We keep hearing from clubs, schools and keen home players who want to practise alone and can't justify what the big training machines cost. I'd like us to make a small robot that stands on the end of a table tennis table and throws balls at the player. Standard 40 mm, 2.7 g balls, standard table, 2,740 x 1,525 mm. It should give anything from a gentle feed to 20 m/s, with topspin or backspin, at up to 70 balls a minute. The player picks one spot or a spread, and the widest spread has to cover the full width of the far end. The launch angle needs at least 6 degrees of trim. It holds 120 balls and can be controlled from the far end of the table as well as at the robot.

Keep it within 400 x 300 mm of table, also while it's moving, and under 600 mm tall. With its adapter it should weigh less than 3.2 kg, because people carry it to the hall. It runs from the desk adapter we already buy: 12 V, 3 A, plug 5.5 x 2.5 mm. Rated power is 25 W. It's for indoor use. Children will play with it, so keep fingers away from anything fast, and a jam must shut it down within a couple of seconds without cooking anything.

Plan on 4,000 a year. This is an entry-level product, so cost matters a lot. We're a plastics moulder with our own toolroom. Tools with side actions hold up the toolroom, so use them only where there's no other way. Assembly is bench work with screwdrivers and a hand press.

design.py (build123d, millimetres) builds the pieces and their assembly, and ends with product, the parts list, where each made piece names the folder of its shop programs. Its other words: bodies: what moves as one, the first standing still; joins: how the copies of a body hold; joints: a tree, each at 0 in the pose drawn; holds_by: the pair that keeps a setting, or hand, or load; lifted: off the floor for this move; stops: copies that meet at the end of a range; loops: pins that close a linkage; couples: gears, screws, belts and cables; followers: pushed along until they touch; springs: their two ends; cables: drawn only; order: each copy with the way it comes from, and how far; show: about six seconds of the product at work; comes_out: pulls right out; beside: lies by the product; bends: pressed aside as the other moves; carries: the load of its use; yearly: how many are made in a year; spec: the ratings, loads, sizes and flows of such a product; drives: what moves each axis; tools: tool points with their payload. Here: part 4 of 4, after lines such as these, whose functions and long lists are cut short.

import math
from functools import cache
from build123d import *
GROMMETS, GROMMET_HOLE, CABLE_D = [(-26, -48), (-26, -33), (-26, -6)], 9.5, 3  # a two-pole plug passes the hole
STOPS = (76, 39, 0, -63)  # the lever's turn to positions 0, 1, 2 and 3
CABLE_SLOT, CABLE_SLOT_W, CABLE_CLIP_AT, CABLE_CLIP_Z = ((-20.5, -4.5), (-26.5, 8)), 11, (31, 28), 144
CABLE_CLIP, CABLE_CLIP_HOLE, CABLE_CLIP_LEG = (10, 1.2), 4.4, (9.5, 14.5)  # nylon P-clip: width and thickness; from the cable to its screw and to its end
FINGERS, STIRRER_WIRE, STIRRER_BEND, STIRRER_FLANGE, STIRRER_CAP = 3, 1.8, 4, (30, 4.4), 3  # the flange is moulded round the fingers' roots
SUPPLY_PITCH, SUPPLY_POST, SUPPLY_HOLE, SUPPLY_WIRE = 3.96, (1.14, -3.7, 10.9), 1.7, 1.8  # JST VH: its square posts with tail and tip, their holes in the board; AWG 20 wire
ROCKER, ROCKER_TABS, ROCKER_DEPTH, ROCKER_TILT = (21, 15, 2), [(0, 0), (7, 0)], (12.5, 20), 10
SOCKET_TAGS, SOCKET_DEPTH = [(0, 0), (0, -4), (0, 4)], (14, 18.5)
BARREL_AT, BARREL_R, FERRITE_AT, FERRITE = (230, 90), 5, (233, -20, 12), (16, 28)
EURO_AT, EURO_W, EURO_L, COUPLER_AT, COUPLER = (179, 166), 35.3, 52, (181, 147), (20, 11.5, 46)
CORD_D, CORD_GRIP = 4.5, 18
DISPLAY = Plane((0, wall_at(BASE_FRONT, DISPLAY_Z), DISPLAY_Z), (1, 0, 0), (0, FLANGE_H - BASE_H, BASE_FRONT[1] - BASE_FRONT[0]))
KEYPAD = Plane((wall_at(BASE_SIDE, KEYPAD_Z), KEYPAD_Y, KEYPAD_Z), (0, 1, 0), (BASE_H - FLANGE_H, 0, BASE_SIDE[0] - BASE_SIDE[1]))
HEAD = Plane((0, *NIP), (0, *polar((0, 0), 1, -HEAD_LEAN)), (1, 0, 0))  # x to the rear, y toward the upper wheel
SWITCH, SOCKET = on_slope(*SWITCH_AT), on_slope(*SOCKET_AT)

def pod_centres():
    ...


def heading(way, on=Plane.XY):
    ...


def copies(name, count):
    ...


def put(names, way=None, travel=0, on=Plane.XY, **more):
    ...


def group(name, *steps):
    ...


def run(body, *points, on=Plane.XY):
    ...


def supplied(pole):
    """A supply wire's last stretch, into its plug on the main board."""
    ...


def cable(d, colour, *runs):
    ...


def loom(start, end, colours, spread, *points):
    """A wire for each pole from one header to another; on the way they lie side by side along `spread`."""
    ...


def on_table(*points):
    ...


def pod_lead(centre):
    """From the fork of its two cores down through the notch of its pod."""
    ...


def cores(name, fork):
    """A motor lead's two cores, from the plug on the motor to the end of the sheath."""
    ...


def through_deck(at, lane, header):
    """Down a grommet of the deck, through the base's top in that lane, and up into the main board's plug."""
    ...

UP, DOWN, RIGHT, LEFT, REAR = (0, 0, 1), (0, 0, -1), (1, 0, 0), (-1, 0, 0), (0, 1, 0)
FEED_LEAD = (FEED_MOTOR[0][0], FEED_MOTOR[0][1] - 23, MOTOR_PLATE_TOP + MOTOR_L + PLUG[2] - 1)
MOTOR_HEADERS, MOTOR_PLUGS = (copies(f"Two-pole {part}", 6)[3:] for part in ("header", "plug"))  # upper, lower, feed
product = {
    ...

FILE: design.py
    # Rails: the desk adapter gives 12 V, 3 A to the socket; the rocker switch cuts it, and with it all drives; F1 on the main board is a resettable 3 A fuse.
    #        The supply enters the board at J1, a latching JST VH header; all the others are JST XH, and neither series takes the other's plug.
    #        Regulator U1 on the main board makes 5 V, 0.1 A from it for controller, display, keys and receiver. All motors at their rating take 2.1 A, 25 W.
    # Each motor has a MOSFET, a flyback diode and a shunt. The controller reads the shunt in the middle of each 20 kHz pulse, behind a filter of 1 microsecond,
    #        and so knows the winding's current at any duty. It cuts back the pulses at 2 A in a wheel's winding (its peak torque) and 0.5 A in the feed's,
    #        and at 1 A of supply for a wheel, 2.6 A in all.
    # Stall: a standing wheel motor (3 ohm) draws 4 A x duty, the feed motor 1 A x duty. After 1 s over 60 % of that, or over 1 A (feed 0.4 A), all three motors are switched off.
    #        That is 0.4 A at duty 0.16 and 1 A from 0.42, so no winding takes more than 3 W for longer. The wheels start before the feed and stop after it, which clears the nip.
    #        A resettable fuse in each motor's lead trips if a MOSFET fails shorted; the controller's watchdog turns the gates off if the program stops.
    # Upper wheel motor: Q1, F2, header J2, first cable.  Lower wheel motor: Q2, F3, J3 (poled the other way), second cable.  Feed motor: Q3, F4, J4, third cable.
    #        These cables are fine-stranded for steady flexing, come with their grommets on and a plug at each end, and lie in loops that are slack over the whole swing.
    # Digits: driver on the display board, header J5.  Infrared receiver: J6.  Seven keys, run/pause among them, and the lamp: J7.  No brake, encoder or fan.
    "cables": [
        cable(CABLE_D, "black", pod_lead(pod_centres()[0]), run("turret", (-57, -64, 202), (-45, -37, 156)), run("base", (-28, -28, 120)), through_deck(GROMMETS[1], -22, "upper")),
        cable(CABLE_D, "black", pod_lead(pod_centres()[1]), run("turret", (-60, -84, 126), (-60, -61, 121)), run("base", (-48, -45, 118), (-31, -46, 113)), through_deck(GROMMETS[0], -31.5, "lower")),
        cable(CABLE_D, "black", run("turret", FEED_LEAD, (29, 54, 196), (42, 53, 181), (47, 53, 162), (47, 43, 150), (44, 32, 147),
                                    *((CABLE_CLIP_AT[0] + side * CABLE_CLIP[0] / 2, CABLE_CLIP_AT[1], CABLE_CLIP_Z + CABLE_CLIP[1] + CABLE_D / 2) for side in (1, 0, -1)),
                                    (15.5, 27, 147), (5, 24.5, 147), (-4.5, 20, 146), (-13, 14.5, 142.5), (-19.5, 8, 137), (-23.5, 2, 129.5)),
              run("base", (-25.5, -2.5, 120), (-26, -5, 109.5)), through_deck(GROMMETS[2], -26, "feed")),
        *(core for name, centre in zip(("upper motor", "lower motor"), pod_centres()) for core in cores(name, pod_lead(centre)[:1])),
        *cores("feed motor", run("turret", FEED_LEAD)),
        cable(SUPPLY_WIRE, "red", run("base", *((*SOCKET_TAGS[0], -SOCKET_DEPTH[1] - z) for z in (0, 6)), on=SOCKET), run("base", (44, 30, 22)), run("base", *((*ROCKER_TABS[0], -ROCKER_DEPTH[1] - z) for z in (6, 0)), on=SWITCH)),
        cable(SUPPLY_WIRE, "red", run("base", *((*ROCKER_TABS[1], -ROCKER_DEPTH[1] - z) for z in (0, 6)), on=SWITCH), run("base", (40, 12, 30), (32, -8, 21), (27, -19, 24)), supplied(-0.5)),
        cable(SUPPLY_WIRE, "black", run("base", *((*SOCKET_TAGS[1], -SOCKET_DEPTH[1] - z) for z in (0, 6)), on=SOCKET), run("base", (25, 12, 15), (25, -12, 22)), supplied(0.5)),
        *loom("display board", "display", ("red", "black", "yellow", "white"), RIGHT, (-12, -72, 25)),
        *loom("key board", "keys", ("red", "black", "yellow", "white"), (0.7, 0.7, 0), (45, -42, 36), (33, -55, 30)),
        *loom("receiver board", "receiver", ("white", "black", "red"), RIGHT, (0, -74, 52), (0, -70, 34)),
        cable(3.5, "black", on_table((169, 67, 14.5), (163, 110, 17), (173, 141, 19), (205, 144, 18), (247, 127, 14), (292, 98, 12), (337, 56, 12), (359, 15, 5), (345, -40, 2), (311, -52, 2), (276, -49, 5),
                                     (250, -26, 11), (238, 10, 14), (248, 38, 12), (281, 43, 10), (323, 39, 9), (352, 18, 9), (338, -38, 6), (305, -52, 6), (268, -31, 2), (240, 3, 2), (236, 42, 2), (256, 70, 2),
                                     (288, 85, 2), (318, 90, 2), (338, 62, 2), (341, 20, 2), (322, -22, 2), (300, -56, 10), (268, -62, 7), (243, -52, 8), (236, -33.7, 8))),
        cable(3.5, "black", on_table((230, -6.3, 8), (228, 12, 7), (229.5, 40, 6), (BARREL_AT[0], BARREL_AT[1] - 33, BARREL_R))),
        cable(CORD_D, "black", on_table(*((EURO_AT[0] + EURO_L - x, EURO_AT[1], EURO_W / 2) for x in (CORD_GRIP, CORD_GRIP / 2, 0)), (252, 171, 13), (278, 183, 9), (300, 177, 6), (302, 153, 3), (278, 139, 3), (242, 137, 3), (210, 131, 3), (174, 134, 3), (152, 163, 3),
                                     (162, 191, 3), (200, 193, 3), (250, 188, 3), (284, 186, 3), (300, 166, 11), (280, 149, 9), (245, 147, 7),
                                     *((COUPLER_AT[0] + COUPLER[2] - 16 - x, COUPLER_AT[1], COUPLER[1] / 2) for x in (0, CORD_GRIP / 2, CORD_GRIP)))),
    ],
    "order": [
        put("Base shell-1"),
        put("DC socket-1", UP, 25, SOCKET), put("Socket nut-1", DOWN, 20, SOCKET),
        put(["Power switch-1", "Switch rocker-1"], UP, 25, SWITCH),
        group("display",
              put("Display board-1"), put([*copies("Digit", 3), *copies("Digit segments", 3)], UP, 10, DISPLAY), put("Four-pole header-3", DOWN, 10, DISPLAY),
              put("Display bezel-1", UP, 15, DISPLAY), put(copies("Display board screw", 2), DOWN, 10, DISPLAY)),
        put("@display", UP, 25, DISPLAY), put("Display film-1", UP, 5, DISPLAY),
        group("keypad",
              put("Key board-1"), put(copies("Key switch", 7), UP, 10, KEYPAD), put("Four-pole header-4", DOWN, 10, KEYPAD), put("Keypad bezel-1", UP, 15, KEYPAD), put(copies("Key board screw", 3), DOWN, 10, KEYPAD)),
        put("@keypad", UP, 25, KEYPAD), put("Keypad film-1", UP, 5, KEYPAD),
        group("works",
              put("Deck-1"), put("Post bush-1", UP, 15), put("Post bush-2", DOWN, 15),
              put(copies("Grommet", 2), UP, 15), put(copies("Cable tie", 2), in_place="tied"),  # with the two wheel cables, whose upper plugs hang free until the head is on
              put("Selector cam-1", DOWN, 35), put("Selector lever-1", UP, 10), put("Lever screw-1", UP, 22), put("Detent spring-1", DOWN, 15), put("Detent screw-1", DOWN, 15),
              put("Receiver window-1", DOWN, 22),
              group("receiver", put("Receiver board-1"), put("Three-pole header-2", DOWN, 10)),
              put("@receiver", DOWN, 20), put(copies("Receiver screw", 2), DOWN, 15), put("Three-pole plug-2", DOWN, 12),
              put("Selector slider-1", DOWN, 22), put(copies("Slider screw", 2), DOWN, 12),  # the cam's pin shows through its slot, and now holds the anchor's slot under the deck's
              put("Thrust washer-1", UP, 5),
              group("drive",
                    put("Spindle-1"), put("Drive tray-1", UP, 85), put(["Shaft bush-1", *copies("Gear pin", 3)], UP, 30),
                    group("shaft", put("Feed shaft-1"), put("Cross pin-1", RIGHT, 15), put("Output gear-1", DOWN, 35)),
                    put("@shaft", UP, 45), put("Clutch pin-1", RIGHT, 15),
                    put("Swing pinion-1", DOWN, 18), put("Clutch spring-1", DOWN, 12), put("Clutch washer-1", DOWN, 5), put("Clutch clip-1", LEFT, 12),
                    *(put(name, UP, 28) for name in copies("Cluster gear", 3)), put(["Long spacer-1", "Short spacer-1"], UP, 15),
                    group("feed motor",
                          put("Motor plate-1"), put(["Feed motor-1", "Feed motor shaft-1"], UP, 15), put(copies("Feed motor screw", 2), DOWN, 10),
                          put("Motor pinion-1", DOWN, 12), put(MOTOR_HEADERS[2], UP, 10)),
                    put("@feed motor", UP, 220), put(copies("Motor plate screw", 4), UP, 15),
                    put(MOTOR_PLUGS[2], UP, 12), put("Cable clip-1", UP, 15), put("Cable clip screw-1", UP, 18),  # with the feed cable
                    group("swing gear",
                          put("Swing box-1"), put("Pivot pin-1", UP, 22), put("Crank gear-1", UP, 25), put("Cluster gear-4", UP, 20),
                          group("crank", put("Crank-1"), put("Swing link-1", DOWN, 8), put("Link washer-1", UP, 5), put("Link screw-1", UP, 10)),
                          put("@crank", DOWN, 10), put("Crank screw-1", DOWN, 15)),
                    put("@swing gear", DOWN, 25), put(copies("Swing box screw", 3), DOWN, 30),
                    put("Drive cover-1", UP, 235), put(copies("Drive cover screw", 4), DOWN, 28)),
              put("@drive", UP, 70), put("Thrust washer-2", DOWN, 18), put("Post spring-1", DOWN, 18), put("Thrust washer-3", DOWN, 8), put("Spindle clip-1", LEFT, 20),
              put("Grommet-3", UP, 10), put("Cable tie-3", in_place="tied"),  # with the feed cable's lower end
              put("Link cover-1", RIGHT, 60), put(copies("Link cover screw", 2), DOWN, 25)),
        put("@works", UP, 30), put(copies("Deck screw", 4), DOWN, 75),
        group("main board",
              put("Main board-1"), put(["Supply header-1", *copies("Two-pole header", 3), "Three-pole header-1", *copies("Four-pole header", 2)], DOWN, 10)),
        put("@main board", DOWN, 65), put(copies("Main board screw", 4), DOWN, 65),
        put(["Supply plug-1", *copies("Two-pole plug", 3), "Three-pole plug-1", *copies("Four-pole plug", 2)], DOWN, 12), put("Four-pole plug-3", DOWN, 10, DISPLAY), put("Four-pole plug-4", DOWN, 10, KEYPAD),
        group("bottom",
              put("Bottom plate-1"), put(copies("Foot nut", 2), DOWN, 20),  # the bolts' ends are staked before the bottom closes
              *(step for k in (1, 2) for step in (group(f"foot {k}", put(f"Foot bolt-{k}"), put(f"Foot knob-{k}", UP, 65), put(f"Foot pad-{k}", DOWN, 5)), put(f"@foot {k}", DOWN, 45)))),

        put("@bottom", DOWN, 46), put(copies("Plate screw", 4), DOWN, 12), put([*copies("Rear foot", 2), *copies("Rear foot washer", 2)], DOWN, 5), put(copies("Rear foot screw", 2), DOWN, 28),
        group("column",
              put("Left column shell-1"), put("Cradle-1", RIGHT, 30), put(copies("Cradle screw", 2), RIGHT, 30),
              group("head",
                    put("Head bracket-1"),
                    *(step for k in (1, 2) for step in (
                        group(f"motor {k}", put([f"Wheel motor-{k}", f"Wheel motor shaft-{k}"]), put(f"Wheel adapter-{k}", RIGHT, 10), put(MOTOR_HEADERS[k - 1], LEFT, 10)),
                        put(f"@motor {k}", LEFT, 80))),
                    put(copies("Wheel motor screw", 4), RIGHT, 10),
                    *(step for k in (1, 2) for step in (group(f"wheel {k}", put(f"Wheel hub-{k}"), put(f"Tyre-{k}", RIGHT, 20)), put(f"@wheel {k}", RIGHT, 18))),
                    put(copies("Wheel washer", 2), RIGHT, 5), put(copies("Wheel screw", 2), RIGHT, 10), put(copies("Wheel guard", 2), RIGHT, 28), put(copies("Guard screw", 6), LEFT, 12)),
              {"put": ["@head"], "path": [heading((-3.3, 0, 0)), heading((-70, 0, 0), HEAD)]}, put(copies("Head screw", 2), RIGHT, 45),
              group("case",
                    put("Case tray-1"), put(["Shaft bush-2", "Pivot pin-2"], UP, 25),
                    group("fork", put("Feed fork-1"), put("Retaining spring-1", UP, 35), put("Fork washer-1", UP, 5), put("Fork screw-1", UP, 10)),
                    put("@fork", UP, 40), put("Fork spring-1", UP, 22)),
              put("@case", RIGHT, 85), put("Case tray screw-1", DOWN, 12),
              group("right side", put("Right column shell-1"), put("Cheek-1", LEFT, 30), put(copies("Cheek screw", 2), LEFT, 30)),
              put("@right side", RIGHT, 55), put(copies("Column screw", 2), LEFT, 45), put("Case tray screw-2", DOWN, 12)),
        put("@column", UP, 200), put("Spindle screw-1", LEFT, 52),
        put(MOTOR_PLUGS[:2], LEFT, 16), put(copies("Cable tie", 5)[3:], in_place="tied"), put(copies("Pod cap", 2), LEFT, 16),
        put("Feed cam-1", UP, 95), put("Case cover-1", UP, 92), put(copies("Case cover screw", 3), UP, 25),
        put("Funnel-1", UP, 115), group("stirrer", put(copies("Stirrer finger", FINGERS)), put("Stirrer hub-1", UP, 25)), put("@stirrer", UP, 20), put("Stirrer washer-1", UP, 5), put("Stirrer screw-1", UP, 15),
        put("Extension-1", UP, 10),
        *(put(names, UP, 40) for names in (["Power adapter-1", "Inlet pins-1"], "Ferrite-1", ["DC plug-1", "DC plug barrel-1"], "Mains plug-1", "Mains coupler-1", ["Remote control-1", "Remote keys-1"])),
    ],
    "beside": ["Power adapter-1", "Inlet pins-1", "Ferrite-1", "DC plug-1", "DC plug barrel-1", "Mains plug-1", "Mains coupler-1", "Remote control-1", "Remote keys-1"],
    "show": [
        {"move": {"rocker": 2 * ROCKER_TILT, "selector": STOPS[3]}, "seconds": 1},
        {"move": {"selector": STOPS[3], "feed": 1440, "upper wheel": -5400, "lower wheel": 3600}, "seconds": 6, "steady": True, "light": True},
    ],
    "spec": {"size": [None, None, 545], "grams": 2900, "volts": 12, "watts": 25},
}
